Warehouses that store goods on standing racks need a low driverless carrier to fetch them. The product is a QR-navigated lifting mobile robot. It finds its way by codes stuck to the floor, drives under a rack, lifts it, carries it to a picker and turns it to show any side. The load must be able to keep its heading while the robot turns beneath it.

The racks exist already. Each has four corner legs with 1,100 mm clear between them both ways, an underside 340 mm above the floor, and a 40 mm locating hole in its middle. People walk in the same aisles. A stranded robot must be movable by two people, with its load.

We build industrial trucks. We cut, form, weld, machine, paint and assemble, and we buy castings, forgings, mouldings, gears, drives and electronics from the usual suppliers.

| Target | Value |
|---|---|
| Payload | 1,500 kg, its centre up to 100 mm from the rack's middle and 1 m above the floor |
| Width; length | up to 1,000; 1,400 mm |
| Circle swept when turning | up to 1,500 mm, inside the legs |
| Rack feet off the floor when carried | at least 12 mm |
| Time to lift; to turn the load a quarter | up to 8 s; 5 s |
| Speed, loaded | at least 1 m/s |
| Floor | 4 % ramps, 2 mm steps |
| Work per charge; recharge | 8 h; up to 1.5 h, unattended |
| Own mass | up to 450 kg |
| Air | -10 to 45 °C, indoors |
| Safety | ISO 3691-4 |
| Volume | 200 a year |
| Works cost | up to €16,000 |

---

**Fitting under a 340 mm rack**

The rack sets the height. I put the platform at 300 mm with a 30 mm locating pin, 38 mm across, so 10 mm stays free as the robot drives in. A 9.5 mm steel pad on the platform meets the rack after 30.5 mm of lift. I choose a stroke of 60 mm, which leaves 29.5 mm under the rack's feet. The bare platform would leave 20, too little at the foot of a ramp. The pin keeps its full width to 7 mm above the pad and tapers from there.

The inner corners of the legs lie 778 mm from the middle. A body of 860 × 1,200 mm with 80 mm corners, plus a 14 mm safety edge, swings at 721 mm.

Because the platform turns the load, the robot never has to move sideways. Two steered drive units would add two motors for nothing. Two driven wheels on the middle line, 766 mm apart, turn it on the spot over its code reader. Four castors carry the ends.

With 405 kg of its own, the robot weighs 18.7 kN loaded. A 4 % ramp takes 0.75 kN and rolling at 2 % takes 0.37 kN, so each 200 mm wheel needs 56 N m. A 3.2 N m motor through 25:1 at 88 % gives 70 N m, and 3,000 rpm gives 1.26 m/s. I limit it to 1.2.

**Keeping the driven wheels pressed down**

Six rigid supports on a real floor leave a driven wheel hanging. Springs are the usual cure, but the wheels want about 4.4 kN between them when loaded, and the empty robot weighs only 4.0 kN. Such springs would lift it off its castors.

So each side gets a rocker, which joins the drive wheel to the rear castor. Its pivot is 250 mm behind the wheel and 155 mm ahead of the castor. The pivots carry 405/655 of the weight and the wheels take 155/405 of that, which is 4.4 kN loaded and proportionally less empty. The swing is ±3 degrees, and a ramp's crest uses half of it. The motor lies lengthwise, tilted up by 4 degrees, so that it clears the base plate when its wheel drops.

The pivots are also the rear tipping line. At peak torque the wheels push 3.0 kN and slow the robot at 1.6 m/s². The load then tips with 1,500 × 1.6 × 0.9 = 2.2 kN m about the pivots. Placed 100 mm aft, it holds itself down with 1,500 × 9.81 × 0.15 = 2.2 kN m, and the chassis's weight is the margin. That is thin, and a 4 % ramp adds 0.5 to the tipping. So the drivers hold forward starts and reverse stops to 1 m/s², which tips with only 1.4 kN m, or 1.9 on that ramp, but takes 0.7 m to stop. The scanners' fields for reversing are set longer to suit.

**Sixty millimetres up, and level**

The load, platform and carrier come to about 1,650 kg, or 16 kN. A scissor with 600 mm arms folded to 120 mm would need 16 / tan 11.5° = 79 kN from its actuator. Screws push straight up.

Three screws always share the load, where a fourth could hang idle. Three motors kept in step by software would cost two more servos and drivers, and one lagging motor would jam the guides. The cost aim settles it: one 750 W motor turns a toothed slewing ring, and the ring turns all three screws.

The ring has 156 teeth of module 3, and the screw gears 31, which puts the 32 × 10 ball screws on a radius of 280.5 mm. The motor sees 16,000 × 0.01 / 2π / 38.75 = 0.66 N m before losses, against its 2.4. In a hard stop with the load off centre, one screw takes about 14 kN of its 33. Ball screws run back under load, so the motor's 4 N m brake holds it, and I give that brake no manual release.

Three hardened 30 mm posts in bushed columns take the sideways forces. Braking puts about 0.9 kN on each, which at full lift bends a post with just under 30 MPa.

The carrier is 38.1 mm aluminium. That keeps the nuts upright, and at full stroke its edge still closes the opening in the top covers. On it sits a second ring with the same teeth, 35 mm high instead of 28, for the turntable. A rack's inertia is about 400 kg m², so 300 N m brings it to 30 degrees a second in 0.7 s. The turntable uses the same motor as the lift, with a 50:1 reducer instead of 25:1.

The platform is a 15.9 mm steel lattice under a 4.8 mm skin. Its spokes widen towards the ring as the bending moment grows. The rack's pad is welded to the skin. It is an open frame of 570 × 750 mm, with its corners over the widest spokes. In the hardest stop the load bears 100 + 660 × 1.6 / 9.81 = 208 mm from the middle, inside the pad's 285.

**Making 200 a year**

A cast-iron base with a 12 mm floor would weigh about 90 kg before it had any walls. A 6.35 mm plate weighs 50 and needs no pattern. I weld the chassis from laser-cut steel, with a 12.7 mm doubler where the lift stands. Welding pulls it, so every lift seat is faced and bored afterwards in one set-up. Spigots then place the lift's parts, so no centre distance is set by hand. Two aluminium girders bridge the timing ring and keep the bed flat.

Covers are laser-cut sheet, and the noses, skirts and decks are the same at both ends. Most round pieces are turned, gears are hobbed and hardened, and the rocker brackets are milled from solid. Motors, reducers, rings, screws, wheels and castors are bought.

**Power, eyes and wires**

A 51.2 V, 50 Ah lithium iron phosphate pack holds 2.56 kWh, or 8.5 hours at a mean of 300 W. It has 500 W of heating films, which the dock feeds first when the cells are cold. It charges at 50 A through two brass contacts in the rear skirt, of which the plus one stays dead until docking is confirmed.

Two safety scanners stand on diagonal corners, and the top covers are cut back behind them to free their view. Safety edges go round both ends. The code reader looks down through an open hole in the middle.

Cables loop to the rockers and the carrier. None enters the platform, so it turns without end, and a switch on the carrier senses a screw head above it as home.

Assembly runs upwards: chassis, lift, rockers, power electronics and battery, noses and skirts, control electronics, carrier, the other covers, platform. Wheels come off sideways behind the flank panels. With the platform raised, the lids slide out, and once the other rear covers are off too, the battery leaves to the rear.

**What the brief gets**

- Payload: motors, screws and tipping are met on paper. Platform sag is estimated at 3.5 mm, with 67 mm free over the scanners at full lift, and is to be tested. So are the front castors, which come close to their 6.9 kN in a hard stop. The case with the load forward and to one side has to be worked out, and stronger castors fitted if it goes over.
- Size: met with the platform square, at 888 × 1,228 mm and a 1,442 mm circle.
- Rack feet: met. On a level floor they hang at 29.5 mm less the sag, about 26. At the foot of a 4 % ramp the floor rises about 9 mm between the front castors and the rack's feet, which leaves 17, or 13.5 if the sag is twice my estimate. Without the pad it would leave 7.
- Lift: met, 5 s at 12 mm/s. Quarter turn: met, about 4 s.
- Speed and ramp: met, at 1.2 m/s and 70 N m against 56, except with the platform across.
- Steps: missed from rest with the load forward, to be tested with a rolling start. There 2 mm takes 2.7 kN. The motors have 3.0, but 3.6 kN presses on the driven wheels, and their own thrust, 100 mm below the pivots, takes 2.7 × 100 / 405 = 0.7 kN off that. They would slip. So when the wheels slip at a step, the computer backs the robot off and takes it rolling, at a speed the test must set.
- Eight hours: to be tested, since the 8.5 hours need a mean of 300 W and the whole charge of a new pack. The pack has to be sized for aged cells and the real duty. Recharge: met with warm cells, about 1 h at 50 A, but the dock isn't in the model yet.
- Mass: met. The pieces come to about 401 kg and I allow 4 for the cables; even a tenth more would stay under 450.
- Temperature: to be tested, above all for charging. These cells shouldn't be charged below freezing, nor at the full 50 A just above it, so the heating films first bring them to 15 °C. From -10 °C the 26.5 kg battery takes about 26.5 × 1 kJ/kg K × 25 K = 660 kJ, or 22 minutes at 500 W. With 1 h at 50 A that makes 82 of the 90 minutes. Heat losses, or cells that want less than 50 A at 15 °C, could use up the rest.
- Pushing by hand: one button opens both wheel brakes. I estimate 430 N loaded on the level, for two people, to be tested. Up a 4 % ramp it takes 430 + 750 = 1,180 N, too much for two, so a towing eye must be added. The brakes need 24 V to open, so a robot with a flat battery must first be fed through its service socket.
- ISO 3691-4: missed for people low down, otherwise to be tested, and my largest worry. The scanners look out above 229 mm, so a person lying down is left to the low lidars, which aren't safety devices, and to a 14 mm edge. From 1.2 m/s the robot needs about 0.45 m to stop at peak torque. With the load forward and a tyre grip of 0.6 it slows at only about 1 m/s², which makes it 0.7 m, or about 1.2 m down a 4 % ramp. Speed may have to drop where people can lie or crouch. Safety scanners must replace the low lidars; their room in the noses has to be worked out, since the type on the corners is 101 mm square and a nose is only 92 mm deep inside, and they cost more.
- Cost and volume: not costed. One lift motor, common ends, laser-cut blanks and shared drive sizes serve both, but suppliers' prices and our hours for 200 a year have to be worked out before release.

Two smaller points stay open. If the turntable's brake drops while it turns, its pinion key sees about 220 MPa, and how many such stops it stands must be calculated. With the platform turned across, it overhangs the flanks, and the robot may only creep. At 1,200 mm wide it then misses the width as well as the speed, and the buyer must be asked whether that will do.

The model that follows still has the low lidars. The robot mustn't be released until safety scanners have taken their place.

design.py (build123d, millimetres) builds the pieces and their assembly, and ends with product, the parts list, where each made piece names the folder of its shop programs. Part 1 of 4:

FILE: design.py
"""QR-navigated lifting mobile robot, 1500 kg. x across, y to the rear, z up; the controls are at the front."""

import math
import re

from build123d import *


def polar(radius, angle, centre=(0, 0)):
    return (centre[0] + radius * math.cos(math.radians(angle)), centre[1] + radius * math.sin(math.radians(angle)))


def bolt_circle(diameter, count, start=0, centre=(0, 0)):
    return [polar(diameter / 2, start + 360 * k / count, centre) for k in range(count)]


def corners(across, along, centre=(0, 0)):
    return [(centre[0] + i * across / 2, centre[1] + j * along / 2) for i in (-1, 1) for j in (-1, 1)]


# Stock plate and sheet
T_SKIN, T_BRACKET, T_PANEL, T_FRAME, T_WALL, T_FLANGE, T_PLATE = 1.52, 1.9, 3.04, 4.76, 6.35, 7.94, 9.53
T_BED, T_ARM, T_GIRDER, T_CARRIER = 12.7, 15.88, 19.05, 38.1

# Screws: ISO 273 clearance holes, coarse pitches, head diameters and sockets
CLEAR = {3: 3.4, 4: 4.5, 5: 5.5, 6: 6.6, 8: 9, 10: 11}
PITCH = {3: 0.5, 4: 0.7, 5: 0.8, 6: 1, 8: 1.25, 10: 1.5, 12: 1}
CAP_HEAD = {3: 5.5, 4: 7, 5: 8.5, 6: 10, 8: 13, 10: 16}
CAP_KEY = {3: 2.5, 4: 3, 5: 4, 6: 5, 8: 6, 10: 8}
LOW_KEY = {3: 2, 4: 2.5, 5: 3, 6: 4, 8: 5, 10: 6}
COUNTERBORE = {6: (11, 7), 8: (14.5, 9), 10: (17.5, 11)}  # diameter and depth
CLINCH = {3: (4.2, 6.3, 1.5), 4: (5.4, 7.9, 2), 5: (6.4, 8.7, 2)}  # self-clinching nuts: hole, body and height
SINK = 2.24  # ISO 10642 head diameter over thread diameter
SEAM = 0.3  # gap between pieces that can be set
COVER_GAP = 0.8  # gap between covers that their screws place
WELD_GAP = 0.1
SLIP = 0.02  # play of a pilot or journal, taken off the shaft
PRESS = 0.08  # oversize of a wiper's case
LEAD = 0.5  # lead-in chamfer

# Body
BODY_W, CORNER = 860, 80
BODY_L = 1200  # 1228 over the safety edges
SIDE_X, END_Y = BODY_W / 2, BODY_L / 2
CORNER_X, CORNER_Y = SIDE_X - CORNER, END_Y - CORNER
BASE_TOP, RAIL_TOP, SLOT_LOW, SLOT_HIGH, BODY_TOP, TIER_TOP, HEIGHT = 32, 41, 91, 136.5, 226, 264, 300
UNDERSIDE = BASE_TOP - T_WALL
DECK_Z = BODY_TOP - T_PANEL
EDGE_OUT, EDGE_LOW, EDGE_HIGH = 14, 31, 39.5  # safety edge
EDGE_LEAD = (-511, 37)  # where its lead passes the bumper rail
TIER_X, TIER_CUT = 346, 151
TIER_Y = 516  # just inside the scanners' axes
TIER_GAP = 3  # round the carrier in the lids' opening
WALL_Y = 505  # back of the lidar slot

# Chassis
FRAME_X = SIDE_X - T_PANEL - T_FRAME  # inner face of the side frames
FRAME_FLANGE, FRAME_FLANGE_L = 35, 920
FRAME_WINDOWS = [(-204, 125, 160, 120), (204, 125, 160, 120), (-400, 92, 140, 55), (400, 92, 140, 55)]  # y, z, length, height
END_WALL_TOP, WALL_TOP = 175, 135
BAY_X, GUSSET_Y, BULKHEAD_Y = 199, 298, 333
LOOM_HOLE, LOOM_X, LOOM_Z, LOOM_Y, GROMMET_LIP = 34, 225, 66, -478, 2
P_CLIP_D, P_CLIP_T, P_CLIP_TAB, P_CLIP_Y = 20, 0.5, 16, -327.3
WHEEL_WELL_X, WHEEL_WELL_L, ARCH_W = 320, 184, 206  # open to the side, where the wheel comes off
FLANGE_RELIEF = (405, 110)  # to x, length
CASTOR_WELL = (184, 180, 60)
BATTERY_WELL = (290, 110)
RAIL_X, RAIL_W, RAIL_H = 42, 36, 16  # cable rails
RAIL_SCREWS = [(RAIL_X + RAIL_W / 2, side * (BULKHEAD_Y + T_WALL / 2)) for side in (-1, 1)]

# Lift bed and girders: a doubler on the base plate, faced in one set-up after welding, that carries the lift and the rockers
BED_OUTLINE = [(60, -327), (180, -292), (212, -292), (212, 60), (297, 100), (394, 100), (394, 292), (288, 292), (288, 196), (214, 196), (214, 292), (193, 292), (193, 327)]  # right half
BED_TOP, BED_SEAT, BED_BORE, BED_RING, BED_PAD, FACE_MILL = BASE_TOP + T_BED, 43, 350, 468, 86, 50
BED_CLAMPS, WELL_D, TAP_ROOM, PINION_ROOM, DOWEL = [(side * 70, -295) for side in (-1, 1)], 80, 11, 72, (8, 24)
GIRDER_X, GIRDER_L, GIRDER_TOP, GIRDER_FLAT, GIRDER_END, GIRDER_ARCH, GIRDER_HOLES = 189.5, 576, 175, 300, 90, (350, 82), (44, 70, 128)  # arch: span, height; holes: diameter, pitch, height
GIRDER_FEET = [way * y for way in (-1, 1) for y in (190, 220, 250, 278)]
GIRDER_SCREWS = [(side * GIRDER_X, y) for side in (1, -1) for y in GIRDER_FEET]
GIRDER_SEAT_L = 534  # between the centres of its faced strip

# Wheels and castors
TRACK, WHEEL_W, CASTOR_X, CASTOR_W, CASTOR_GAP = 766, 60, 300, 34, 2.5
WHEEL_D, TYRE, WHEEL_WEB = 200, 14, 12
AXLE_Z = WHEEL_D / 2
CASTOR_Y, CASTOR_D, TRAIL, CASTOR_AXLE = 405, 100, 30, 20
CASTOR_PLATE, CASTOR_HOLES, CASTOR_PLATE_T = (150, 110), (125, 85), 6

# Rockers
ARM_X, PIVOT_Y, PIVOT_D, SWING = 334, 250, 30, 3  # the pivots are the robot's rear tipping line
ARM_BOSS, PIVOT_BOSS, ARM_LOW, ARM_HIGH, ARM_TIP, ARM_HEEL = 63, 38, 68, 205, 170, 296
PAD = (150, 120)
HUB_X, HUB_L, HUB_D, HUB_COLLAR = 312, 60, 56, 62
BUSH_OD, BUSH_L, BUSH_FLANGE, BUSH_WALL = 34, 16, 42, 2
FORK_X, FORK_W, FORK_Y, FORK_TOP, FORK_FLOOR, FORK_GAP = HUB_X + HUB_L / 2, 90, (125, 288), 138, 12, HUB_L + 2 * BUSH_WALL + SEAM
FORK_SCREWS, FORK_DOWELS = [(x, y) for x in (-20, 20) for y in (132, 205, 276)], [(0, 150), (0, 265)]
PIN_HEAD, PIN_HEAD_T, PIN_SCREW_CIRCLE = 56, 6, 43
STOP_PIN, STOP_BUSH, STOP_SQUEEZE = (155, 110), (40, 50), 0.3  # a second pin ends the swing both ways, in an elastic bush of the arm
FORK_PINS = [(PIVOT_Y, AXLE_Z), STOP_PIN]
MOTOR_TILT = 4  # keeps the motor off the base plate when its wheel drops

# Servo motors with the standard 80 flange, and their right-angle reducers
MOTOR_W, MOTOR_PILOT, MOTOR_CIRCLE, MOTOR_FLANGE_T, MOTOR_SHAFT, MOTOR_SHAFT_L, ROTOR_D = 80, 70, 90, 8, 19, 35, 41
DRIVE_MOTOR_L, AXIS_MOTOR_L = 170, 150
COUPLING_D, MOTOR_KEY_W, MOTOR_KEY_TOP = 32, 6, 12
AXIS_PLUGS = [(0, 50, 55), (0, 46, 14)]  # power and encoder: across, from the axis and from the rear
DRIVE_PLUGS = [AXIS_PLUGS[0], (12, 46, 14), (-12, 46, 14)]  # and the safety encoder
DRIVE_RATIO, LIFT_RATIO, TURN_RATIO = 25, 25, 50
DRIVE_PILOT, DRIVE_FLANGE, DRIVE_CIRCLE, DRIVE_FLANGE_T, DRIVE_OUT = 90, 120, 108, 10, 64
WHEEL_PILOT, WHEEL_CIRCLE = 31.5, 50  # ISO 9409-1-50
DRIVE_INPUT = DRIVE_FLANGE_T + MOTOR_W / 2
AXIS_PILOT, AXIS_FLANGE, AXIS_CIRCLE, AXIS_FLANGE_T, AXIS_INPUT, AXIS_SHOULDER = 80, 90, 100, 12, 85, 10

# Gears and slewing rings
MODULE, RING_TEETH = 3, 156
GEAR_TEETH, PINION_TEETH, GEAR_FACE, GEAR_HUB, GEAR_HUB_L, PINION_FACE, BACKLASH = 31, 20, 16, 30, 6, 36, 0.15
JOURNAL, PINION_BORE = 20, 25
KEYS = {JOURNAL: (6, 6, 20, 6.5, 12.8), PINION_BORE: (8, 7, 32, 8.5, 15.8)}  # DIN 6885: width, height, length, and seat and keyway from the axis
RING_BORE, RING_RACE, RING_H, RING_STEP, RING_INNER_CIRCLE, RING_OUTER_CIRCLE, RING_SCREWS = 366, 414, 35, 5, 388, 438, 16
TIMING_H, TIMING_SCREWS = 28, bolt_circle(RING_INNER_CIRCLE, 8, 22.5)
INNER_SCREWS, OUTER_SCREWS = bolt_circle(RING_INNER_CIRCLE, RING_SCREWS, 180 / RING_SCREWS), bolt_circle(RING_OUTER_CIRCLE, RING_SCREWS)
RING_PLAY = 0.1  # of a race on its pilot
RING_TIP = MODULE * (RING_TEETH + 2)
SCREW_R, PINION_R = (MODULE * (RING_TEETH + teeth) / 2 for teeth in (GEAR_TEETH, PINION_TEETH))
SCREW_ANGLES = (-90, 30, 150)
LIFT_ANGLE, TURN_ANGLE = (360 * teeth / RING_TEETH for teeth in (27, 52))
SCREW_AXES = [polar(SCREW_R, a) for a in SCREW_ANGLES]
LIFT_AXIS, TURN_AXIS = polar(PINION_R, LIFT_ANGLE), polar(PINION_R, TURN_ANGLE)

# Platform
FLANGE_D, PIN_D, PIN_TIP, PIN_H, PIN_LAND = 460, 38, 14, 30, T_PLATE + 7  # full width to 7 above the rack pad
RACK_PAD = (570, 750, 50)  # width, length, and width of its sides, which leave the ring's screws free
FRAME_Z = HEIGHT - T_FRAME - T_ARM
FLANGE_T, FLANGE_BORE = 5, 372  # as faced
FLANGE_Z = FRAME_Z - FLANGE_T
RIB, RIB_BAND, RIB_HUB, RIB_BOSS, RIB_CORNER = 16, (370, 500), 70, 36, 25
SPOKES = [(54, 100, 700), (79, 60, 620)]  # angle, width at the ring's screws, and radius at which it is a rib wide
CARRIER_TOP, CARRIER_PILOT, CARRIER_SPOT = FLANGE_Z - RING_H - RING_STEP, 2, 1.5
CARRIER_UNDER = CARRIER_TOP + CARRIER_PILOT - T_CARRIER
CARRIER_Z = CARRIER_UNDER + CARRIER_SPOT  # seats of posts and nut housings
CAP_D, CAP_TOP = 116, 271
HOIST_HOLES = bolt_circle(392, 4, 45)  # M8, for eyebolts and for holding the platform on the mill, on packings as thick as the rack pad

# Lift
STROKE, OVERRUN, LIFT_BUFFER_T = 60, 2, 2
CARRIER_D, CARRIER_BORE, CARRIER_CLAMPS, CARRIER_TAIL, GUIDE_LOBE = 480, 120, bolt_circle(240, 4), (380, 288, 18), 60  # tail: width, reach, corner
POCKET_DEPTH, POCKET_R, POST_SPOT, NUT_SPOT = 18.5, 8, 56, 80.4
POCKETS = [((LIFT_AXIS[0], 159), 90, 240), (TURN_AXIS, 96, 96)]  # over the lift's gearmotor, and for the turn reducer
SCREW_D, SCREW_LEAD, SCREW_SOCKET = 32, 10, 10
NUT_D, NUT_L, NUT_FLANGE, NUT_FLANGE_T, NUT_FLATS, NUT_CIRCLE = 50, 90, 80, 12, 62, 65  # DIN 69051, 32 x 10
NUT_HOUSING_L, NUT_PASSAGE = 82, 44
NUT_Z = CARRIER_Z - NUT_HOUSING_L - NUT_FLANGE_T
BEARING_OD, BEARING_W, BEARING_Z = 47, 20.6, 33  # 3204
CLIP_GROOVE, CLIP_T = 49.5, 1.75  # DIN 472
HOUSING_D, HOUSING_H, HOUSING_SPIGOT, HOUSING_SPIGOT_L, HOUSING_SHOULDER, FOOT_CIRCLE = 82, 15, 54, 16, 40, 67
LOCK_NUT_D, LOCK_NUT_H = 32, 6  # KM4
GEAR_Z = BEARING_Z + BEARING_W
THREAD_Z, SCREW_TOP = GEAR_Z + GEAR_HUB_L + GEAR_FACE, NUT_Z + NUT_L + STROKE + OVERRUN + LIFT_BUFFER_T
WASHER_D, WASHER_T, END_THREAD, CAP_ROOF, SPIGOT_WASHER = 40, T_WALL, 18, 3, (10.5, 28, 4)
GUIDES = [polar(285, a) for a in (-118, -62, 90)]
POST_D, POST_PLAY, POST_L, POST_SPIGOT_L = 30, 0.1, 164, 32  # the play lets a post lean 1.2 mrad in its two bushes
COLUMN_D, COLUMN_FOOT, COLUMN_FOOT_T, COLUMN_SPIGOT, COLUMN_SPIGOT_L, COLUMN_NECK, COLUMN_BORE = 50, 84, 12, 48, 8, 32, WASHER_D + 1
COLUMN_H = CARRIER_Z - OVERRUN - LIFT_BUFFER_T - BED_SEAT
COLUMN_STOP = CARRIER_Z - POST_L + STROKE + OVERRUN + LIFT_BUFFER_T - BED_SEAT  # the shoulder that the washer under the post meets
GUIDE_BUSH_L, GUIDE_BUSH_DEPTHS, WIPER_D, WIPER_H = 30, (38, 93), 40, 5
LIFT_SPACER_D, LIFT_SPACER_L, LIFT_SPIGOT, LIFT_SPIGOT_L, LIFT_SOCKET_L = 16, 35, 12, 3, 3.5  # spigots at both ends fix the pinion's centre distance
LIFT_PLATE, LIFT_FEET = (-68, 55, -63, 65), [(46, -52), (46, 54), (-57, 20)]  # from the pinion's axis
LIFT_SPACERS = [(LIFT_AXIS[0] + x, LIFT_AXIS[1] + y) for x, y in LIFT_FEET]
LIFT_PLATE_Z = BED_SEAT + LIFT_SPACER_L
SWITCH_D, SWITCH_L, SWITCH_GAP = 12, 60, 2.5  # M12 x 1 inductive switches; at this gap they sense the steel nut and not its aluminium housing
SWITCH_Z = [NUT_Z + NUT_FLANGE_T / 2 + rise for rise in (0, STROKE)]
HOME, HOME_ROOM = (0, 160), (16, 24)

# Scanners and lidars
SCANNER_Z, SCANNER_W, SCANNER_R, SCANNER_BODY_H, SCANNER_H, HOOD_D, HOOD_FOOT = (192, 190), 101, 13, 39.5, 80, 86, 70
SCANNER_HOLES = [polar(31, a) for a in (180, 270, 0)]
SCANNER_BRACKET, SCANNER_BRACKET_HOLES, SCANNER_BRACKET_DROP = (90, 60, 50), 60, 34
PLUG_SLOT, PLUG_SLOT_Z, PLUG_SLOT_ANGLES = 22, 206.5, (55, 80)
LIDAR_FOOT, LIDAR_NECK, LIDAR_CAP_Z, LIDAR_TOP = 46, 36, 120, 129
LIDAR_Y, LIDAR_W, LIDAR_BODY_H = -558, 56, 57
LIDAR_HOLES = bolt_circle(56, 2, 45)

# Control panel
PANEL_W, PANEL_H, PANEL_R, PANEL_Z = 560, 80, 10, 181
STOP_X, RESET_X, START_X, SELECTOR_X, PENDANT_X = -225, -150, -100, 125, 225
FUSE_X, ANTENNA_H, ISOLATOR_BODY = (-30, 30), 5, (64, 34)
CUP_D, DEVICE_D, DEVICE_HOLE = 70, 22, 22.3  # IEC 60947-5-1 panel hole
CUP_DEPTH, CUP_WALL, CUP_ROOM, BUTTON_ROOM = 32, 2, 79, 34  # deep enough that the safety edge trips before a stop button is struck
PANEL_SCREWS = [(x, z) for x in (-272, 0, 272) for z in (-32, 32)]
CAMERA, CAMERA_SCREWS = (90, 25), corners(45, 40)
CAMERA_DEPTH, CAMERA_POST_L, CAMERA_BRACKET, CAMERA_HOLES = 25, 22, (60, 52), [(-22.5, 0), (22.5, 0)]
NOSE_SCREWS = [(x, 152) for x in (STOP_X, PENDANT_X)]
NOSE_TAB = (520, 162)

# Skirt, ports and lights
PORT_W, PORT_H, PORT_R, PORT_Z = 360, 39.5, 5, 61
PORT_SCREWS = [(-170, 0), (0, 0), (170, 0)] + corners(300, 25)
NETWORK_X, USB_X, VIDEO_X, SOCKET_PITCH = (-120, 120), 50, 80, 27.5
NETWORK_MOUTH, USB_MOUTH, USB_PITCH, VIDEO_MOUTH = (16, 13), (12.5, 5), 10, (20, 10)
SKIRT_SCREWS = [(-190, 73.5), (190, 73.5)]
PORT_BRACKET, PORT_WINDOW = (410, 50, 87), (106, 26, 89)
LIGHT_Z, LIGHT_H, LIGHT_ANGLES, LIGHT_SCREW_X = 66, 25, (8, 82), 338
LENS_H, LENS_CHORD, LENS_RECESS, LIGHT_BOARD, LIGHT_BOARD_HOLES = 30, 60, (62, 8), (84, 24), 74
CONTACT, CONTACT_PITCH, CHARGE_PANEL_T, CONTACT_SCREW_L = (90, 22), 60, 4, 20
CONTACT_SLEEVE, CONTACT_WASHER = (5.3, 10, CHARGE_PANEL_T), (5.3, 15, 1.2)

# Flanks and underside
SIDE_SCREWS = [(way * y, z) for way in (-1, 1) for y, z in ((490, 55), (490, 160), (122, 55), (122, 190))]
DECK_SCREWS = [(side * 404, -y) for side in (-1, 1) for y in (130, 285, 440)]
LID_SPLIT, LID_POST_L, LID_EAR = SCREW_AXES[1][1], 35, 24  # the lids part at the rear screws, so that each slides out under the raised platform
LID_POSTS = [(side * 330, -y) for side in (-1, 1) for y in (100, 190)] + [(-330, -500), (192, -500)]  # on each deck
GRILLE_H, GRILLE_Z = 66, 114
GRILLE_L, GRILLE_Y, SPEAKER_W, SPEAKER_CUT, SPEAKER_PITCH = 120, -200, 52, 46, 42
BEZEL_W = 126
BEZEL_WINDOW, BEZEL_SCREWS = 90, corners(104, 104)  # open, so that nothing mirrors the reader's ring light
STRAP_X, STRAP_W, STRAP_L, STRAP_EYE = 408, 14.5, 37, 6
STRAP_Y, STRAP_T, STRAP_TAB = -150, 2, 24

# Electrics: width, length and height of each cased unit, and its place (x, y, turn)
EAR, EAR_T = 14, 3
DRIVER, CONVERTER, CONTACTOR, DISTRIBUTOR = (38, 118, 62), (70, 118, 45), (52, 52, 58), (32, 118, 36)
COMPUTER, SAFETY, RADIO = (170, 118, 55), (68, 110, 70), (40, 100, 30)
RESISTOR, FUSE, RELAY = (60, 165, 30), (32, 80, 36), (45, 60, 40)
TERMINAL_H, SOCKET, STUD_PITCH = 6, (13, 8, 11), 26
COMPUTER_SOCKETS = [(x, 28) for x in range(-70, 71, 20)]
SAFETY_SOCKETS = [(x, z) for z in (14, 31, 48) for x in (-20, 0, 20)]
RADIO_SOCKETS, CONVERTER_SOCKETS = [(x, 16) for x in (-10, 10)], [(x, 16) for x in (-20, 0, 20)]
DRIVER_TERMINALS, DISTRIBUTOR_TERMINALS = 5, 7
RELEASE_SOCKET = (0, 50)  # a driver's brake release input, in its rear end
BAY_Y = -420
DRIVERS_AT = [(x, BAY_Y, 0) for x in (-159, -116, 116, 159)]
CONTACTORS_AT, CONVERTER_AT, DISTRIBUTOR_AT = [(-55, BAY_Y + way * 36, 90) for way in (1, -1)], (23, BAY_Y, 0), (77, BAY_Y, 0)
COMPUTER_AT, SAFETY_AT, RADIO_AT = (-170, BAY_Y, 0), (-48, BAY_Y, 0), (215, BAY_Y, 0)
RESISTOR_AT, FUSE_AT, RELAY_AT = (0, -117, 90), (-105, 301, 90), (-250, 243, 0)
POWER_UNITS = [*[(DRIVER, at) for at in DRIVERS_AT], *[(CONTACTOR, at) for at in CONTACTORS_AT], (CONVERTER, CONVERTER_AT), (DISTRIBUTOR, DISTRIBUTOR_AT)]
CONTROL_UNITS = [(COMPUTER, COMPUTER_AT), (SAFETY, SAFETY_AT), (RADIO, RADIO_AT)]
FLOOR_UNITS, BED_UNITS = [(RESISTOR, RESISTOR_AT), (RELAY, RELAY_AT)], [(FUSE, FUSE_AT)]
POWER_TRAY, POWER_POSTS, POWER_POST_L = (390, 152), corners(370, 130, (0, BAY_Y)), 12
CONTROL_TRAY, CONTROL_POSTS, CONTROL_POST_L = (564, 152), corners(544, 120, (0, BAY_Y)), 20
POWER_TRAY_Z, CONTROL_TRAY_Z = BASE_TOP + POWER_POST_L, WALL_TOP + T_PLATE + CONTROL_POST_L
TRAY_NOTCHES = [(18, 1, 60, 56), (-215, -1, 70, 15), (-115, -1, 90, 15)]  # x, edge, width, depth
IO_BOARD, IO_AT, IO_POST_L, BOARD_T, PLUG_H = (120, 90), (115, BAY_Y), 10, 1.6, 7
IO_HOLES = [(x, y) for x in (-55, 0, 55) for y in (-40, 40)]
IO_POSTS = [(IO_AT[0] + x, IO_AT[1] + y) for x, y in IO_HOLES]
IO_PLUGS = {"safety": (-42, 36), "battery": (-24, 37), "charge": (22, 37), "rear left": (33, 37), "rear right": (44, 37),
            "computer": (-38, -37), "start": (-14, -37), "front left": (11, -37), "front right": (22, -37), "supply": (42, -37)}
BATTERY, BATTERY_Y, BATTERY_HOLES, BATTERY_FOOT_T, BATTERY_POLES = (350, 154, 200), 420, (374, 110), 4, (125, 190)
READER, READER_HOLES = (60, 60, 45), bolt_circle(44, 2)
READER_BRACKET, READER_FEET = (70, 112, 98, 170), corners(46, 146)  # width, span, height, length over the feet

# Middle lines of the bent pieces: plane, corners, thickness, inner radius
NOSE_Y = -WALL_Y - T_BRACKET
NOSE_PATH, BUMPER_PATH = ((Plane.XY, [(side * (SIDE_X - t / 2), y) for side, y in ((-1, end), (-1, t / 2 - END_Y), (1, t / 2 - END_Y), (1, end))], t, CORNER - t)
                          for t, end in ((T_SKIN, NOSE_Y), (T_PANEL, -WHEEL_WELL_L / 2)))
FRAME_PATH = (Plane.XZ, [(FRAME_X + T_FRAME / 2, BASE_TOP), (FRAME_X + T_FRAME / 2, DECK_Z - T_FRAME / 2), (FRAME_X + T_FRAME - FRAME_FLANGE, DECK_Z - T_FRAME / 2)], T_FRAME, 5)
PORT_FACE = T_SKIN - END_Y
PORT_PATH = (Plane.XY, [(side * PORT_BRACKET[0] / 2, PORT_FACE + y) for side, y in ((-1, PORT_BRACKET[1]), (-1, T_FRAME / 2), (1, T_FRAME / 2), (1, PORT_BRACKET[1]))], T_FRAME, 5)
RAIL_PATH = (Plane.XZ, [(RAIL_X + RAIL_W, T_BRACKET / 2), (RAIL_X + T_BRACKET / 2, T_BRACKET / 2), (RAIL_X + T_BRACKET / 2, RAIL_H)], T_BRACKET, 2)
SCANNER_PATH = (Plane.YZ, [(-T_PANEL / 2, -SCANNER_BRACKET[2]), (-T_PANEL / 2, -T_PANEL / 2), (-SCANNER_BRACKET[1], -T_PANEL / 2)], T_PANEL, 3.2)


def hat(length, span, height, thickness):
    """Middle line of a hat section whose feet lie on 0; span and height are measured inside."""
    half = [(length / 2, thickness / 2), ((span + thickness) / 2, thickness / 2), ((span + thickness) / 2, height + thickness / 2)]
    return [(-u, v) for u, v in half] + half[::-1]


def tier_corners(inset):
    """The front half of the tier, cut back at 45 degrees behind the scanner."""
    x, y, cut = TIER_X - inset, TIER_Y - inset, TIER_CUT - inset * (2 - math.sqrt(2))
    return [(-x, -COVER_GAP / 2), (-x, -y), (x - cut, -y), (x, cut - y), (x, -COVER_GAP / 2)]


TIER_PATH = (Plane.XY, tier_corners(T_BRACKET / 2), T_BRACKET, 2)
READER_PATH = (Plane.YZ, hat(READER_BRACKET[3], READER_BRACKET[1], READER_BRACKET[2], T_PANEL), T_PANEL, 3.2)

UP = (Align.CENTER, Align.CENTER, Align.MIN)
DOWN = (Align.CENTER, Align.CENTER, Align.MAX)


# Features that many pieces share
def holes(points, diameter):
    with Locations(*points):
        Circle(diameter / 2, mode=Mode.SUBTRACT)


def window(centre, width, height, radius):
    with Locations(centre):
        RectangleRounded(width, height, radius, mode=Mode.SUBTRACT)


def on_face(points, z, under=False):
    return Locations(*[Location((*p, z), (180 * under, 0, 0)) for p in points])


def countersinks(points, thread, z, under=False):
    with on_face(points, z, under):
        CounterSinkHole(CLEAR[thread] / 2, SINK * thread / 2, counter_sink_angle=90)


def counterbores(points, thread, z):
    with on_face(points, z):
        CounterBoreHole(CLEAR[thread] / 2, COUNTERBORE[thread][0] / 2, COUNTERBORE[thread][1])


def blind_thread(thread, depth):
    """A tapped hole, with its core drilled three pitches deeper."""
    Cylinder(thread / 2, depth, align=DOWN, mode=Mode.SUBTRACT)
    Cylinder(round(thread - PITCH[thread], 1) / 2, depth + 3 * PITCH[thread], align=DOWN, mode=Mode.SUBTRACT)


def round_step(diameter, z0, z1, mode=Mode.ADD):
    with Locations((0, 0, z0)):
        Cylinder(diameter / 2, z1 - z0, align=UP, mode=mode)


def half_section(points):
    """Diameters and heights round the section of a turned piece."""
    with BuildSketch(Plane.XZ) as section:
        Polygon(*[(d / 2, z) for d, z in points], align=None)
    return section.sketch


def bent_section(plane, path, thickness, radius):
    with BuildSketch(plane) as section:
        with BuildLine():
            FilletPolyline(*path, radius=radius + thickness / 2)
        trace(line_width=thickness)
    return section.sketch


def gear_outline(teeth):
    """Involute teeth of 20 degrees, the first on +x; each flank is two arcs and a root fillet."""
    pitch, angle = MODULE * teeth / 2, math.radians(20)
    base, tip, root = pitch * math.cos(angle), pitch + MODULE, pitch - 1.25 * MODULE
    start = max(base, pitch - 0.85 * MODULE)

    def half(radius):
        roll = math.acos(base / radius)
        return math.degrees((math.pi * MODULE / 2 - BACKLASH) / (2 * pitch) + math.tan(angle) - angle - math.tan(roll) + roll)

    radii = [start, (start + pitch) / 2, pitch, (pitch + tip) / 2, tip] if teeth < 100 else [root, pitch, tip]
    flank = [(r, half(r)) for r in radii]
    if teeth < 100:
        foot = math.degrees(0.3 * MODULE / root)
        flank = [(root, half(start) + foot), (root + 0.15 * MODULE, half(start) + 0.4 * foot)] + flank
    step = 360 / teeth
    tooth = [(r, -a) for r, a in flank[:-1]] + [(tip, way * half(tip)) for way in (-1, 0, 1)] + flank[-2::-1] + [(root, step / 2), (root, step - flank[0][1])]
    arcs = [Edge.make_three_point_arc(*[polar(r, k * step + a) for r, a in tooth[i:i + 3]]) for k in range(teeth) for i in range(0, len(tooth) - 1, 2)]
    return Face(Wire(arcs))


def ears(size, at=(0, 0, 0)):
    """The two fixing holes of a cased unit."""
    return bolt_circle(size[1] + EAR, 2, 90 + at[2], at[:2])


def ears_of(units):
    return [p for size, at in units for p in ears(size, at)]


def feet_of(axes):
    return [p for axis in axes for p in bolt_circle(FOOT_CIRCLE, 4, 45, axis)]


def on_both_forks(points):
    return [(side * FORK_X + x, y) for side in (1, -1) for x, y in points]


def spokes_to(points, width):
    for x, y in points:
        with Locations((x / 2, y / 2)):
            SlotCenterToCenter(math.hypot(x, y), width, rotation=math.degrees(math.atan2(y, x)))


# Chassis: one weldment
def make_base_plate():
    inset = T_PANEL + WELD_GAP
    with BuildPart() as plate:
        with BuildSketch():
            RectangleRounded(BODY_W - 2 * inset, BODY_L - 2 * inset, CORNER - inset)
            for side in (-1, 1):
                window((side * SIDE_X, 0), 2 * (SIDE_X - WHEEL_WELL_X), WHEEL_WELL_L, 10)
            for centre in corners(2 * CASTOR_X, 2 * CASTOR_Y):
                window(centre, *CASTOR_WELL)
            window((0, BATTERY_Y), *BATTERY_WELL, 20)
            holes([(0, 0)], BEZEL_WINDOW)
            holes(SCREW_AXES + GUIDES, WELL_D)
            holes(TIMING_SCREWS + LIFT_SPACERS + on_both_forks(FORK_SCREWS + FORK_DOWELS), TAP_ROOM)
            holes(BED_CLAMPS, CLEAR[8])
            holes(corners(*BATTERY_HOLES, (0, BATTERY_Y)), 6)
            holes(POWER_POSTS + READER_FEET + BEZEL_SCREWS + [(STRAP_X, STRAP_Y + STRAP_TAB / 2)], 5)
            holes(ears_of(FLOOR_UNITS), 4)
        extrude(amount=T_WALL)
        countersinks(GIRDER_SCREWS, 8, 0, under=True)
        countersinks([(end * x, end * (y + LIDAR_Y)) for end in (1, -1) for x, y in LIDAR_HOLES], 4, 0, under=True)
    return plate.part


def make_lift_bed():  # fillet-welded to the base plate round its outline and its bore
    seat = BED_SEAT - BASE_TOP
    with BuildPart() as bed:
        with BuildSketch() as outline:
            Polygon(*BED_OUTLINE, *[(-x, y) for x, y in BED_OUTLINE[::-1]], align=None)
            fillet(outline.vertices(), 8)
            holes([(0, 0)], BED_BORE)
            holes(SCREW_AXES, HOUSING_SPIGOT)
            holes(GUIDES, COLUMN_SPIGOT)
            holes([LIFT_AXIS], PINION_ROOM)
            holes(GIRDER_SCREWS + BED_CLAMPS, CLEAR[8])
            holes(TIMING_SCREWS + feet_of(GUIDES) + on_both_forks(FORK_SCREWS), 8)
            holes(feet_of(SCREW_AXES) + LIFT_SPACERS, 6)
            holes(on_both_forks(FORK_DOWELS), DOWEL[0])
        extrude(amount=T_BED)
        with BuildSketch(Plane.XY.offset(seat)):  # the faced seats; the rim that stays centres the timing ring
            Circle(BED_RING / 2)
            spokes_to(SCREW_AXES + GUIDES + LIFT_SPACERS, FACE_MILL)
            with Locations(*SCREW_AXES, *GUIDES):
                Circle(BED_PAD / 2)
            with GridLocations(2 * GIRDER_X, 0, 2, 1):
                SlotCenterToCenter(GIRDER_SEAT_L, FACE_MILL, rotation=90)
            holes([(0, 0)], RING_BORE - RING_PLAY)
        extrude(amount=T_BED, mode=Mode.SUBTRACT)
        with on_face(LIFT_SPACERS, seat):
            Hole(LIFT_SPIGOT / 2, LIFT_SOCKET_L)
        with on_face(ears_of(BED_UNITS), T_BED):
            blind_thread(4, 8)
    return bed.part


def make_girder():  # bridges the timing ring and keeps the bed flat between the front and rear screws
    half, flat = GIRDER_L / 2, GIRDER_FLAT / 2
    with BuildPart() as girder:
        with BuildSketch():
            Polygon((-half, BED_SEAT), (half, BED_SEAT), (half, GIRDER_END), (flat, GIRDER_TOP), (-flat, GIRDER_TOP), (-half, GIRDER_END), align=None)
            window((0, 0), GIRDER_ARCH[0], 2 * GIRDER_ARCH[1], 8)
            holes([(k * GIRDER_HOLES[1], GIRDER_HOLES[2]) for k in range(-2, 3)], GIRDER_HOLES[0])
        extrude(amount=T_GIRDER)
        with Locations(*[Location((y, BED_SEAT, T_GIRDER / 2), (90, 0, 0)) for y in GIRDER_FEET]):
            blind_thread(8, 25)
    return girder.part


def make_bumper_rail():
    with BuildPart() as rail:
        extrude(bent_section(*BUMPER_PATH), amount=RAIL_TOP - UNDERSIDE, dir=(0, 0, 1))
        with Locations(Location((SIDE_X, EDGE_LEAD[0], EDGE_LEAD[1] - UNDERSIDE), (0, 90, 0))):
            Hole(CLEAR[3] / 2, T_PANEL)
    return rail.part


def make_side_frame():
    with BuildPart() as frame:
        extrude(bent_section(*FRAME_PATH), amount=WALL_Y, both=True)
        with BuildSketch(Plane.YZ):
            with GridLocations(FRAME_FLANGE_L + 200, 0, 2, 1):  # room for the scanners
                with Locations((0, END_WALL_TOP + 50)):
                    RectangleRounded(200, 100, 10)
            with Locations((0, AXLE_Z / 2)):
                SlotCenterToCenter(AXLE_Z, ARCH_W, rotation=90)
            for y, z, length, height in FRAME_WINDOWS:
                with Locations((y, z)):
                    RectangleRounded(length, height, 20)
            with Locations(*SIDE_SCREWS):
                Circle(2)
        extrude(amount=SIDE_X, mode=Mode.SUBTRACT)
        with BuildSketch(Plane.XY.offset(DECK_Z)):
            RectangleRounded(2 * FLANGE_RELIEF[0], FLANGE_RELIEF[1], 8)  # the reducer goes down past the flange
        extrude(amount=-T_FRAME, mode=Mode.SUBTRACT)
        with on_face([(x, way * y) for x, y in DECK_SCREWS if x > 0 for way in (-1, 1)], DECK_Z):
            Hole(2, 2 * T_FRAME)
    return frame.part


def make_end_wall():
    with BuildPart() as wall:
        with BuildSketch():
            with Locations((0, (BASE_TOP + END_WALL_TOP) / 2)):
                Rectangle(2 * (FRAME_X - WELD_GAP), END_WALL_TOP - BASE_TOP)
            window((0, END_WALL_TOP), 2 * BAY_X, 2 * (END_WALL_TOP - WALL_TOP), 2)  # the battery slides out over the wall
            holes([(side * LOOM_X, LOOM_Z) for side in (-1, 1)], LOOM_HOLE)
            with Locations((0, (BASE_TOP + WALL_TOP) / 2 - 3)):
                with GridLocations(120, 0, 3, 1):
                    RectangleRounded(95, 60, 20, mode=Mode.SUBTRACT)
            holes(NOSE_SCREWS, 4)
            with Locations(*[(CORNER_X + way * SCANNER_BRACKET_HOLES / 2, sum(SCANNER_Z) / 2 - SCANNER_BRACKET_DROP) for way in (-1, 1)]):
                SlotCenterToCenter(4, CLEAR[5], rotation=90, mode=Mode.SUBTRACT)  # sets the height of the scan plane
        extrude(amount=T_FRAME)
    return wall.part


def make_bay_wall():
    length = WALL_Y - T_FRAME - WELD_GAP - GUSSET_Y
    with BuildPart() as wall:
        with BuildSketch():
            Rectangle(length, WALL_TOP - BASE_TOP, align=(Align.MIN, Align.MIN))
            window((length / 2 + 15, (WALL_TOP - BASE_TOP) / 2), 90, 40, 19)
        extrude(amount=T_WALL)
    return wall.part


def make_bulkhead():
    with BuildPart() as wall:
        with BuildSketch():
            with Locations((0, (BASE_TOP + WALL_TOP) / 2)):
                Rectangle(2 * (BAY_X - WELD_GAP), WALL_TOP - BASE_TOP)
            with Locations((0, SWITCH_Z[1] - 25)):
                SlotCenterToCenter(50, 36, rotation=90)  # carries the upper lift switch
            holes([(0, z) for z in SWITCH_Z], SWITCH_D)
            holes([(side * 130, (BASE_TOP + WALL_TOP) / 2) for side in (-1, 1)], 44)
        extrude(amount=T_WALL)
        with Locations(*[Location((side * RAIL_SCREWS[0][0], WALL_TOP, T_WALL / 2), (-90, 0, 0)) for side in (-1, 1)]):
            blind_thread(3, 8)
    return wall.part


def make_gusset():
    start, end = BAY_X + T_WALL + WELD_GAP, FRAME_X - WELD_GAP
    with BuildPart() as gusset:
        with BuildSketch():
            with Locations((start, BASE_TOP)):
                Rectangle(end - start, WALL_TOP - BASE_TOP, align=(Align.MIN, Align.MIN))
            window((ARM_X + T_ARM / 2, WALL_TOP), T_ARM + 14, 2 * (WALL_TOP - ARM_LOW + 10), 6)  # the rocker swings here
            holes([(start + 45, (BASE_TOP + WALL_TOP) / 2)], 44)
        extrude(amount=T_WALL)
    return gusset.part


def make_castor_deck():
    y0, y1 = T_FRAME + WELD_GAP - WALL_Y, -GUSSET_Y
    with BuildPart() as deck:
        with BuildSketch():
            Polygon((BAY_X, y0), (FRAME_X - WELD_GAP, y0), (FRAME_X - WELD_GAP, y1), (BAY_X, y1), align=None)
            holes(corners(*CASTOR_HOLES, (CASTOR_X, -CASTOR_Y)), 10)
            holes([p for p in CONTROL_POSTS if p[0] > 0] + [(LOOM_X, P_CLIP_Y)], 5)
            holes([(LOOM_X, LOOM_Y)], LOOM_HOLE)
        extrude(amount=T_PLATE)
    return deck.part


def make_port_bracket():
    with BuildPart() as bracket:
        extrude(bent_section(*PORT_PATH), amount=PORT_BRACKET[2] - BASE_TOP, dir=(0, 0, 1))
        with Locations((0, PORT_FACE, 0)):
            Box(BODY_W, 28, 2 * (RAIL_TOP + SEAM - BASE_TOP), mode=Mode.SUBTRACT)  # steps over the bumper rail
        with BuildSketch(Plane.XZ.offset(END_Y)):
            with Locations((0, PORT_Z - BASE_TOP)):
                with GridLocations(2 * PORT_WINDOW[2], 0, 2, 1):
                    RectangleRounded(*PORT_WINDOW[:2], 3)
                with Locations(*PORT_SCREWS):
                    Circle(2)
            with Locations(*[(x, z - BASE_TOP) for x, z in SKIRT_SCREWS]):
                Circle(2)
        extrude(amount=-10, mode=Mode.SUBTRACT)
    return bracket.part


# Rockers
def make_rocker_bracket():  # both cheeks are one piece, so that each pin's two bores are in line
    with BuildPart() as bracket:
        with BuildSketch(Plane.YZ):
            with Locations((FORK_Y[0], BED_TOP)):
                Rectangle(FORK_Y[1] - FORK_Y[0], FORK_TOP - BED_TOP, align=(Align.MIN, Align.MIN))
            holes(FORK_PINS, PIVOT_D)
            holes([p for pin in FORK_PINS for p in bolt_circle(PIN_SCREW_CIRCLE, 2, 0, pin)], 5)
        extrude(amount=FORK_W / 2, both=True)
        with Locations((0, 0, BED_TOP + FORK_FLOOR)):
            Box(FORK_GAP, BODY_L, FORK_TOP, align=UP, mode=Mode.SUBTRACT)
        with BuildSketch(Plane.XY.offset(BED_TOP)):
            with Locations(*FORK_SCREWS):
                Circle(CLEAR[8] / 2)
            with Locations(*FORK_DOWELS):
                Circle(DOWEL[0] / 2)
        extrude(amount=FORK_FLOOR, mode=Mode.SUBTRACT)
    return bracket.part


def make_rocker_arm():
    pad_top, tip = WALL_TOP + T_PLATE - AXLE_Z, CASTOR_Y + PAD[1] / 2
    low, throat = ARM_LOW - AXLE_Z, CASTOR_Y - CASTOR_WELL[1] / 2
    with BuildPart() as arm:
        with BuildSketch() as outline:
            Polygon((0, low), (ARM_HEEL, low), (throat, low + 25), (throat, pad_top), (tip, pad_top), (tip, ARM_TIP - AXLE_Z), (ARM_HEEL, ARM_HIGH - AXLE_Z), (0, ARM_BOSS), align=None)
            Circle(ARM_BOSS)
            with Locations((PIVOT_Y, 0)):
                Circle(PIVOT_BOSS)
            fillet(outline.vertices().filter_by_position(Axis.X, throat - 1, throat + 1), 15)
            holes([(0, 0)], DRIVE_PILOT)
            holes(bolt_circle(DRIVE_CIRCLE, 8, 22.5 - MOTOR_TILT), CLEAR[6])
            holes([(PIVOT_Y, 0)], HUB_D + 2 * WELD_GAP)
            holes([(STOP_PIN[0], STOP_PIN[1] - AXLE_Z)], STOP_BUSH[1])
        extrude(amount=T_ARM)
    return arm.part


HUB_SECTION = [(BUSH_OD + 2 * LEAD, 0), (HUB_COLLAR - 2, 0), (HUB_COLLAR, 1), (HUB_COLLAR, ARM_X - HUB_X), (HUB_D, ARM_X - HUB_X), (HUB_D, HUB_L - 1), (HUB_D - 2, HUB_L),
               (BUSH_OD + 2 * LEAD, HUB_L), (BUSH_OD, HUB_L - LEAD), (BUSH_OD, LEAD)]


def make_rocker_hub():
    with BuildPart() as hub:
        revolve(half_section(HUB_SECTION), Axis.Z)
    return hub.part


def make_castor_pad():
    with BuildPart() as pad:
        with BuildSketch():
            RectangleRounded(*PAD, 12)
            holes(corners(*CASTOR_HOLES), 10)
        extrude(amount=T_PLATE)
    return pad.part


PIVOT_SECTION = [(0, -FORK_W), (PIVOT_D - 2, -FORK_W), (PIVOT_D - 2 * SLIP, 2 - FORK_W), (PIVOT_D - 2 * SLIP, 0), (PIN_HEAD, 0), (PIN_HEAD, PIN_HEAD_T - LEAD), (PIN_HEAD - 2 * LEAD, PIN_HEAD_T), (0, PIN_HEAD_T)]


def make_pivot_pin():
    with BuildPart() as pin:
        revolve(half_section(PIVOT_SECTION), Axis.Z)
        with Locations(*bolt_circle(PIN_SCREW_CIRCLE, 2)):
            Hole(CLEAR[5] / 2)
    return pin.part


# Lift
SEAT_Z = BEARING_Z - BED_SEAT
HOUSING_SECTION = [(HOUSING_SHOULDER, -HOUSING_SPIGOT_L), (HOUSING_SPIGOT - 2, -HOUSING_SPIGOT_L), (HOUSING_SPIGOT - SLIP, 1 - HOUSING_SPIGOT_L), (HOUSING_SPIGOT - SLIP, 0), (HOUSING_D, 0),
                   (HOUSING_D, HOUSING_H - LEAD), (HOUSING_D - 2 * LEAD, HOUSING_H), (BEARING_OD + 2 * LEAD, HOUSING_H), (BEARING_OD, HOUSING_H - LEAD), (BEARING_OD, SEAT_Z), (HOUSING_SHOULDER, SEAT_Z)]
CLIP_Z, CLIP_GROOVE_W = SEAT_Z + BEARING_W, 1.85


def make_bearing_housing():
    with BuildPart() as housing:
        revolve(half_section(HOUSING_SECTION), Axis.Z)
        round_step(CLIP_GROOVE, CLIP_Z, CLIP_Z + CLIP_GROOVE_W, Mode.SUBTRACT)
        counterbores(bolt_circle(FOOT_CIRCLE, 4, 45), 6, HOUSING_H)
    return housing.part


def keyed_bore(bore, length):
    revolve(half_section([(0, 0), (bore + 2 * LEAD, 0), (bore, LEAD), (bore, length - LEAD), (bore + 2 * LEAD, length), (0, length)]), Axis.Z, mode=Mode.SUBTRACT)
    width, *_, keyway = KEYS[bore]
    Box(keyway, width, length, align=(Align.MIN, Align.CENTER, Align.MIN), mode=Mode.SUBTRACT)


def make_screw_gear():
    with BuildPart() as gear:
        extrude(gear_outline(GEAR_TEETH), amount=GEAR_HUB_L + GEAR_FACE, dir=(0, 0, 1))
        with BuildSketch():
            Circle(MODULE * GEAR_TEETH)
            Circle(GEAR_HUB / 2, mode=Mode.SUBTRACT)  # the hub bears on the inner ring only
        extrude(amount=GEAR_HUB_L, mode=Mode.SUBTRACT)
        keyed_bore(JOURNAL, GEAR_HUB_L + GEAR_FACE)
    return gear.part


def make_pinion():
    with BuildPart() as pinion:
        extrude(gear_outline(PINION_TEETH), amount=PINION_FACE, dir=(0, 0, 1))
        keyed_bore(PINION_BORE, PINION_FACE)
    return pinion.part


def make_end_washer():
    with BuildPart() as washer:
        round_step(WASHER_D, 0, WASHER_T)
        countersinks([(0, 0)], 8, WASHER_T)
    return washer.part


NUT_HOLES = [polar(NUT_CIRCLE / 2, side * 90 + a) for side in (-1, 1) for a in (-45, 0, 45)]
CAP_SCREWS = bolt_circle(NUT_CIRCLE, 4, 45)
NUT_HOUSING_SECTION = [(NUT_D + 2 * LEAD, 0), (NUT_FLANGE - 2 * LEAD, 0), (NUT_FLANGE, LEAD), (NUT_FLANGE, NUT_HOUSING_L - LEAD), (NUT_FLANGE - 2 * LEAD, NUT_HOUSING_L), (NUT_D, NUT_HOUSING_L), (NUT_D, LEAD)]


def make_nut_housing():
    with BuildPart() as housing:
        revolve(half_section(NUT_HOUSING_SECTION), Axis.Z)
        with on_face(NUT_HOLES, 0, under=True):
            blind_thread(8, 20)
        with on_face(CAP_SCREWS, NUT_HOUSING_L):
            blind_thread(8, 20)
    return housing.part


CAP_H, CAP_RELIEF = CAP_TOP - CARRIER_TOP, RING_TIP / 2 + 2.5
CAP_SECTION = [(NUT_PASSAGE, 0), (CAP_D, 0), (CAP_D, CAP_H - LEAD), (CAP_D - 2 * LEAD, CAP_H), (0, CAP_H), (0, CAP_H - CAP_ROOF), (NUT_PASSAGE, CAP_H - CAP_ROOF)]


def make_screw_cap():
    with BuildPart() as cap:
        revolve(half_section(CAP_SECTION), Axis.Z)
        with Locations((0, SCREW_R)):
            Cylinder(CAP_RELIEF, CAP_H, align=UP, mode=Mode.SUBTRACT)  # clears the ring's teeth
        counterbores(CAP_SCREWS, 8, CAP_H)
    return cap.part


COLUMN_FOOT_SECTION = [(COLUMN_SPIGOT - 2, -COLUMN_SPIGOT_L), (COLUMN_SPIGOT - SLIP, 1 - COLUMN_SPIGOT_L), (COLUMN_SPIGOT - SLIP, 0)]
COLUMN_OUTSIDE = [(COLUMN_D - 2 * LEAD, COLUMN_H), (COLUMN_D, COLUMN_H - LEAD), (COLUMN_D, COLUMN_FOOT_T), (COLUMN_FOOT - 2 * LEAD, COLUMN_FOOT_T), (COLUMN_FOOT, COLUMN_FOOT_T - LEAD)]
COLUMN_INSIDE = [(WIPER_D + 2 * LEAD, COLUMN_H), (WIPER_D, COLUMN_H - LEAD), (WIPER_D, COLUMN_H - WIPER_H), (BUSH_OD + 2 * LEAD, COLUMN_H - WIPER_H), (BUSH_OD, COLUMN_H - WIPER_H - LEAD),
                 (BUSH_OD, COLUMN_H - GUIDE_BUSH_DEPTHS[1]), (COLUMN_NECK, COLUMN_H - GUIDE_BUSH_DEPTHS[1])]
COLUMN_WELL = [(COLUMN_BORE + 2 * LEAD, -COLUMN_SPIGOT_L), (COLUMN_BORE, LEAD - COLUMN_SPIGOT_L), (COLUMN_BORE, COLUMN_STOP), (COLUMN_NECK, COLUMN_STOP)]


def make_guide_column():
    with BuildPart() as column:
        revolve(half_section(COLUMN_FOOT_SECTION + [(COLUMN_FOOT, 0)] + COLUMN_OUTSIDE[::-1] + COLUMN_INSIDE + COLUMN_WELL[::-1]), Axis.Z)
        with Locations(*bolt_circle(FOOT_CIRCLE, 4, 45)):
            Hole(CLEAR[8] / 2)
    return column.part


POST_SECTION = [(0, -POST_L), (POST_D - 2, -POST_L), (POST_D - POST_PLAY, 3 - POST_L), (POST_D - POST_PLAY, 0), (JOURNAL - SLIP, 0), (JOURNAL - SLIP, POST_SPIGOT_L - 1), (JOURNAL - 2, POST_SPIGOT_L), (0, POST_SPIGOT_L)]
SPIGOT_THREAD = 23


def make_guide_post():
    with BuildPart() as post:
        revolve(half_section(POST_SECTION), Axis.Z)
        with on_face([(0, 0)], POST_SPIGOT_L):
            blind_thread(10, SPIGOT_THREAD)
        with on_face([(0, 0)], -POST_L, under=True):
            blind_thread(8, END_THREAD)
    return post.part


SPACER_END = [(LIFT_SPIGOT - 2 * SLIP - 2 * LEAD, -LIFT_SPIGOT_L), (LIFT_SPIGOT - 2 * SLIP, LEAD - LIFT_SPIGOT_L), (LIFT_SPIGOT - 2 * SLIP, 0), (LIFT_SPACER_D, 0)]

def make_lift_spacer():
    half = [(CLEAR[6], -LIFT_SPIGOT_L)] + SPACER_END
    with BuildPart() as spacer:
        revolve(half_section(half + [(d, LIFT_SPACER_L - z) for d, z in half[::-1]]), Axis.Z)
    return spacer.part


def make_lift_plate():
    left, right, front, back = LIFT_PLATE
    with BuildPart() as plate:
        with BuildSketch():
            with Locations((left, front)):
                RectangleRounded(right - left, back - front, 8, align=(Align.MIN, Align.MIN))
            holes(LIFT_FEET, CLEAR[6])
            holes([(0, 0)], AXIS_PILOT)
        extrude(amount=T_FLANGE)
        with on_face(LIFT_FEET, 0, under=True):
            Hole(LIFT_SPIGOT / 2, LIFT_SOCKET_L)
        countersinks(bolt_circle(AXIS_CIRCLE, 4, 45), 6, 0, under=True)
    return plate.part


def carrier_outline(grow=0):
    """It narrows all the way from the rear screws to both ends, so that the lids slide off it."""
    width, reach, corner = CARRIER_TAIL
    with BuildSketch() as outline:
        Polygon(*SCREW_AXES, align=None)
        offset(amount=CAP_D / 2 + grow)
        Circle(CARRIER_D / 2 + grow)
        RectangleRounded(2 * GUIDES[1][0] + GUIDE_LOBE + 2 * grow, GUIDE_LOBE / 2 + grow - GUIDES[1][1], GUIDE_LOBE / 2 + grow, align=(Align.CENTER, Align.MAX))
        RectangleRounded(width + 2 * grow, reach + grow, corner + grow, align=(Align.CENTER, Align.MIN))
        spokes_to(GUIDES[2:], GUIDE_LOBE + 2 * grow)
        edges = outline.wires()[0].order_edges()
        inside_corners = [a @ 1 for a, b in zip(edges, edges[1:] + edges[:1]) if (a % 1).get_angle(b % 0) > 1]
        fillet([v for v in outline.vertices() if any((Vector(v) - p).length < 0.01 for p in inside_corners)], 15 - grow)
    return outline.sketch


CAP_HOLES = [polar(NUT_CIRCLE / 2, angle + 45 + 90 * k, axis) for angle, axis in zip(SCREW_ANGLES, SCREW_AXES) for k in range(4)]


def make_carrier():  # thick enough to keep the nuts upright, and to close the lids' opening at full stroke
    top = T_CARRIER - CARRIER_PILOT
    with BuildPart() as carrier:
        with BuildSketch():
            add(carrier_outline())
            holes([(0, 0)], CARRIER_BORE)
            holes(SCREW_AXES, NUT_PASSAGE)
            holes(CAP_HOLES + CARRIER_CLAMPS, CLEAR[8])
            holes(GUIDES, JOURNAL)
            holes([TURN_AXIS], AXIS_PILOT)
            holes([HOME], SWITCH_D)
        extrude(amount=T_CARRIER)
        with BuildSketch(Plane.XY.offset(top)):  # faced round the slewing ring's pilot
            Rectangle(BODY_W, BODY_L)
            holes([(0, 0)], RING_BORE - RING_PLAY)
        extrude(amount=CARRIER_PILOT, mode=Mode.SUBTRACT)
        with BuildSketch():
            for centre, width, length in POCKETS:
                with Locations(centre):
                    RectangleRounded(width, length, POCKET_R)
        extrude(amount=POCKET_DEPTH, mode=Mode.SUBTRACT)
        for points, diameter, depth in ((SCREW_AXES, NUT_SPOT, CARRIER_SPOT), (GUIDES, POST_SPOT, CARRIER_SPOT), ([HOME], *HOME_ROOM)):
            with on_face(points, 0, under=True):
                Hole(diameter / 2, depth)
        with on_face(INNER_SCREWS, top):
            blind_thread(10, 20)
        countersinks(bolt_circle(AXIS_CIRCLE, 4, 45, TURN_AXIS), 6, top)
    return carrier.part


# Platform
def make_ring_flange():
    with BuildPart() as flange:
        with BuildSketch():
            Circle(FLANGE_D / 2)
            holes([(0, 0)], FLANGE_BORE)
            holes(OUTER_SCREWS, CLEAR[10])
            holes(HOIST_HOLES, CLEAR[8])
        extrude(amount=T_FLANGE)
        with BuildSketch():  # faced after welding; the rim that stays centres the slewing ring
            Circle(FLANGE_D)
            holes([(0, 0)], RING_RACE - RING_PLAY)
        extrude(amount=T_FLANGE - FLANGE_T, mode=Mode.SUBTRACT)
    return flange.part


def make_platform_frame():
    with BuildSketch() as pockets:  # what lies between rim, band and ribs; the spokes widen as their bending moment grows
        RectangleRounded(BODY_W - 2 * RIB, BODY_L - 2 * RIB, CORNER - RIB)
        Circle(RIB_BAND[1] / 2, mode=Mode.SUBTRACT)
        for angle, root, reach in SPOKES:
            for turn in (angle, -angle, 180 + angle, 180 - angle):
                Polygon((RING_OUTER_CIRCLE / 2, -root / 2), (reach, -RIB / 2), (reach, RIB / 2), (RING_OUTER_CIRCLE / 2, root / 2), align=None, rotation=turn, mode=Mode.SUBTRACT)
        Circle(RIB_BAND[0] / 2)
        Rectangle(RIB, RIB_BAND[1], mode=Mode.SUBTRACT)
        Rectangle(BODY_W, RIB, mode=Mode.SUBTRACT)
        Circle(RIB_HUB / 2, mode=Mode.SUBTRACT)
        holes([HOME], RIB_BOSS)
    with BuildPart() as frame:
        with BuildSketch():
            RectangleRounded(BODY_W, BODY_L, CORNER)
            for pocket in pockets.faces():
                add(offset(offset(pocket, -RIB_CORNER, mode=Mode.PRIVATE), RIB_CORNER, mode=Mode.PRIVATE), mode=Mode.SUBTRACT)
            holes([(0, 0)], JOURNAL)
            holes([HOME] + HOIST_HOLES, 8)
        extrude(amount=T_ARM)
        countersinks(OUTER_SCREWS, 10, T_ARM)
    return frame.part


def make_platform_skin():
    with BuildPart() as skin:
        with BuildSketch():
            RectangleRounded(BODY_W, BODY_L, CORNER)
            holes([(0, 0)], JOURNAL + 1)
            holes(OUTER_SCREWS, 24)  # over the ring's screws
            holes(HOIST_HOLES, CLEAR[8])
        extrude(amount=T_FRAME)
    return skin.part


def make_rack_pad():  # keeps the rack's feet clear at the foot of a ramp
    width, length, side = RACK_PAD
    with BuildPart() as pad:
        with BuildSketch():
            RectangleRounded(width, length, CORNER)
            window((0, 0), width - 2 * side, length - 2 * side, CORNER - side)
        extrude(amount=T_PLATE)
    return pad.part


PIN_SPIGOT_L = 19
PIN_SECTION = [(0, -PIN_SPIGOT_L), (JOURNAL - 2, -PIN_SPIGOT_L), (JOURNAL - SLIP, 1 - PIN_SPIGOT_L), (JOURNAL - SLIP, 0), (PIN_D, 0), (PIN_D, PIN_LAND), (PIN_TIP, PIN_H), (0, PIN_H)]
PIN_TIP_R = 4


def make_locating_pin():
    with BuildPart() as pin:
        revolve(half_section(PIN_SECTION), Axis.Z)
        fillet(pin.edges().group_by(Axis.Z)[-1], PIN_TIP_R)
        with on_face([(0, 0)], -PIN_SPIGOT_L, under=True):
            blind_thread(10, SPIGOT_THREAD)
    return pin.part


# Noses: the same two weldments at both ends
def corner_slot(side, angles, z, height):
    """The metal that a round-ended slot takes out of a rolled corner."""
    planes = [Plane((side * CORNER_X, -CORNER_Y, z), x_dir=(0, 0, 1), z_dir=(side * math.sin(math.radians(a)), -math.cos(math.radians(a)), 0)) for a in angles]
    with BuildPart() as slot:
        with BuildSketch(Plane.XY.offset(z)):
            Polygon(*[tuple(p)[:2] for p in (planes[0].origin, *[plane.origin + plane.z_dir * 2 * CORNER for plane in planes[::side]])], align=None)
        extrude(amount=height / 2, both=True)
        with BuildSketch(*[plane.offset(CORNER - 10) for plane in planes]):
            Circle(height / 2)
        extrude(amount=15)
    return slot.part


def make_nose_band():
    with BuildPart() as band:
        extrude(bent_section(*NOSE_PATH), amount=BODY_TOP - SLOT_HIGH, dir=(0, 0, 1))
        with BuildSketch(Plane.XZ.offset(END_Y)):
            with Locations((0, PANEL_Z - SLOT_HIGH)):
                RectangleRounded(CAMERA[0] + 10, CAMERA_BRACKET[1] + 2, 3)
                with Locations((STOP_X, 0), (SELECTOR_X, 0), (PENDANT_X, 0)):
                    Circle(CUP_ROOM / 2)
                with Locations((RESET_X, 0), (START_X, 0)):
                    Circle(BUTTON_ROOM / 2)
                with Locations(*PANEL_SCREWS):
                    Circle(CLINCH[3][0] / 2)
        extrude(amount=-5, mode=Mode.SUBTRACT)
        add(corner_slot(1, PLUG_SLOT_ANGLES, PLUG_SLOT_Z - SLOT_HIGH, PLUG_SLOT), mode=Mode.SUBTRACT)  # reaches the scanner's service port
    return band.part


SKIRT_Z = RAIL_TOP + SEAM


def make_skirt():
    with BuildPart() as skirt:
        extrude(bent_section(*NOSE_PATH), amount=SLOT_LOW - SKIRT_Z, dir=(0, 0, 1))
        with BuildSketch(Plane.XZ.offset(END_Y)):
            RectangleRounded(PORT_W + 2 * SEAM, 2 * (PORT_Z - SKIRT_Z + SEAM) + PORT_H, PORT_R + SEAM)
            with Locations(*[(x, z - SKIRT_Z) for x, z in SKIRT_SCREWS + [(side * LIGHT_SCREW_X, LIGHT_Z) for side in (-1, 1)]]):
                Circle(CLEAR[4] / 2)
        extrude(amount=-5, mode=Mode.SUBTRACT)
        fillet([e for e in skirt.edges().filter_by(Axis.Y).group_by(Axis.Z)[0] if abs(e.center().X) < PORT_W], PORT_R)
        for side in (-1, 1):
            add(corner_slot(side, LIGHT_ANGLES, LIGHT_Z - SKIRT_Z, LIGHT_H), mode=Mode.SUBTRACT)
    return skirt.part


def nose_outline(back):
    inset = T_SKIN + WELD_GAP
    with BuildSketch() as outline:
        RectangleRounded(BODY_W - 2 * inset, BODY_L - 2 * inset, CORNER - inset)
        with Locations((0, back)):
            Rectangle(BODY_W, BODY_L, align=(Align.CENTER, Align.MIN), mode=Mode.SUBTRACT)
    return outline.sketch
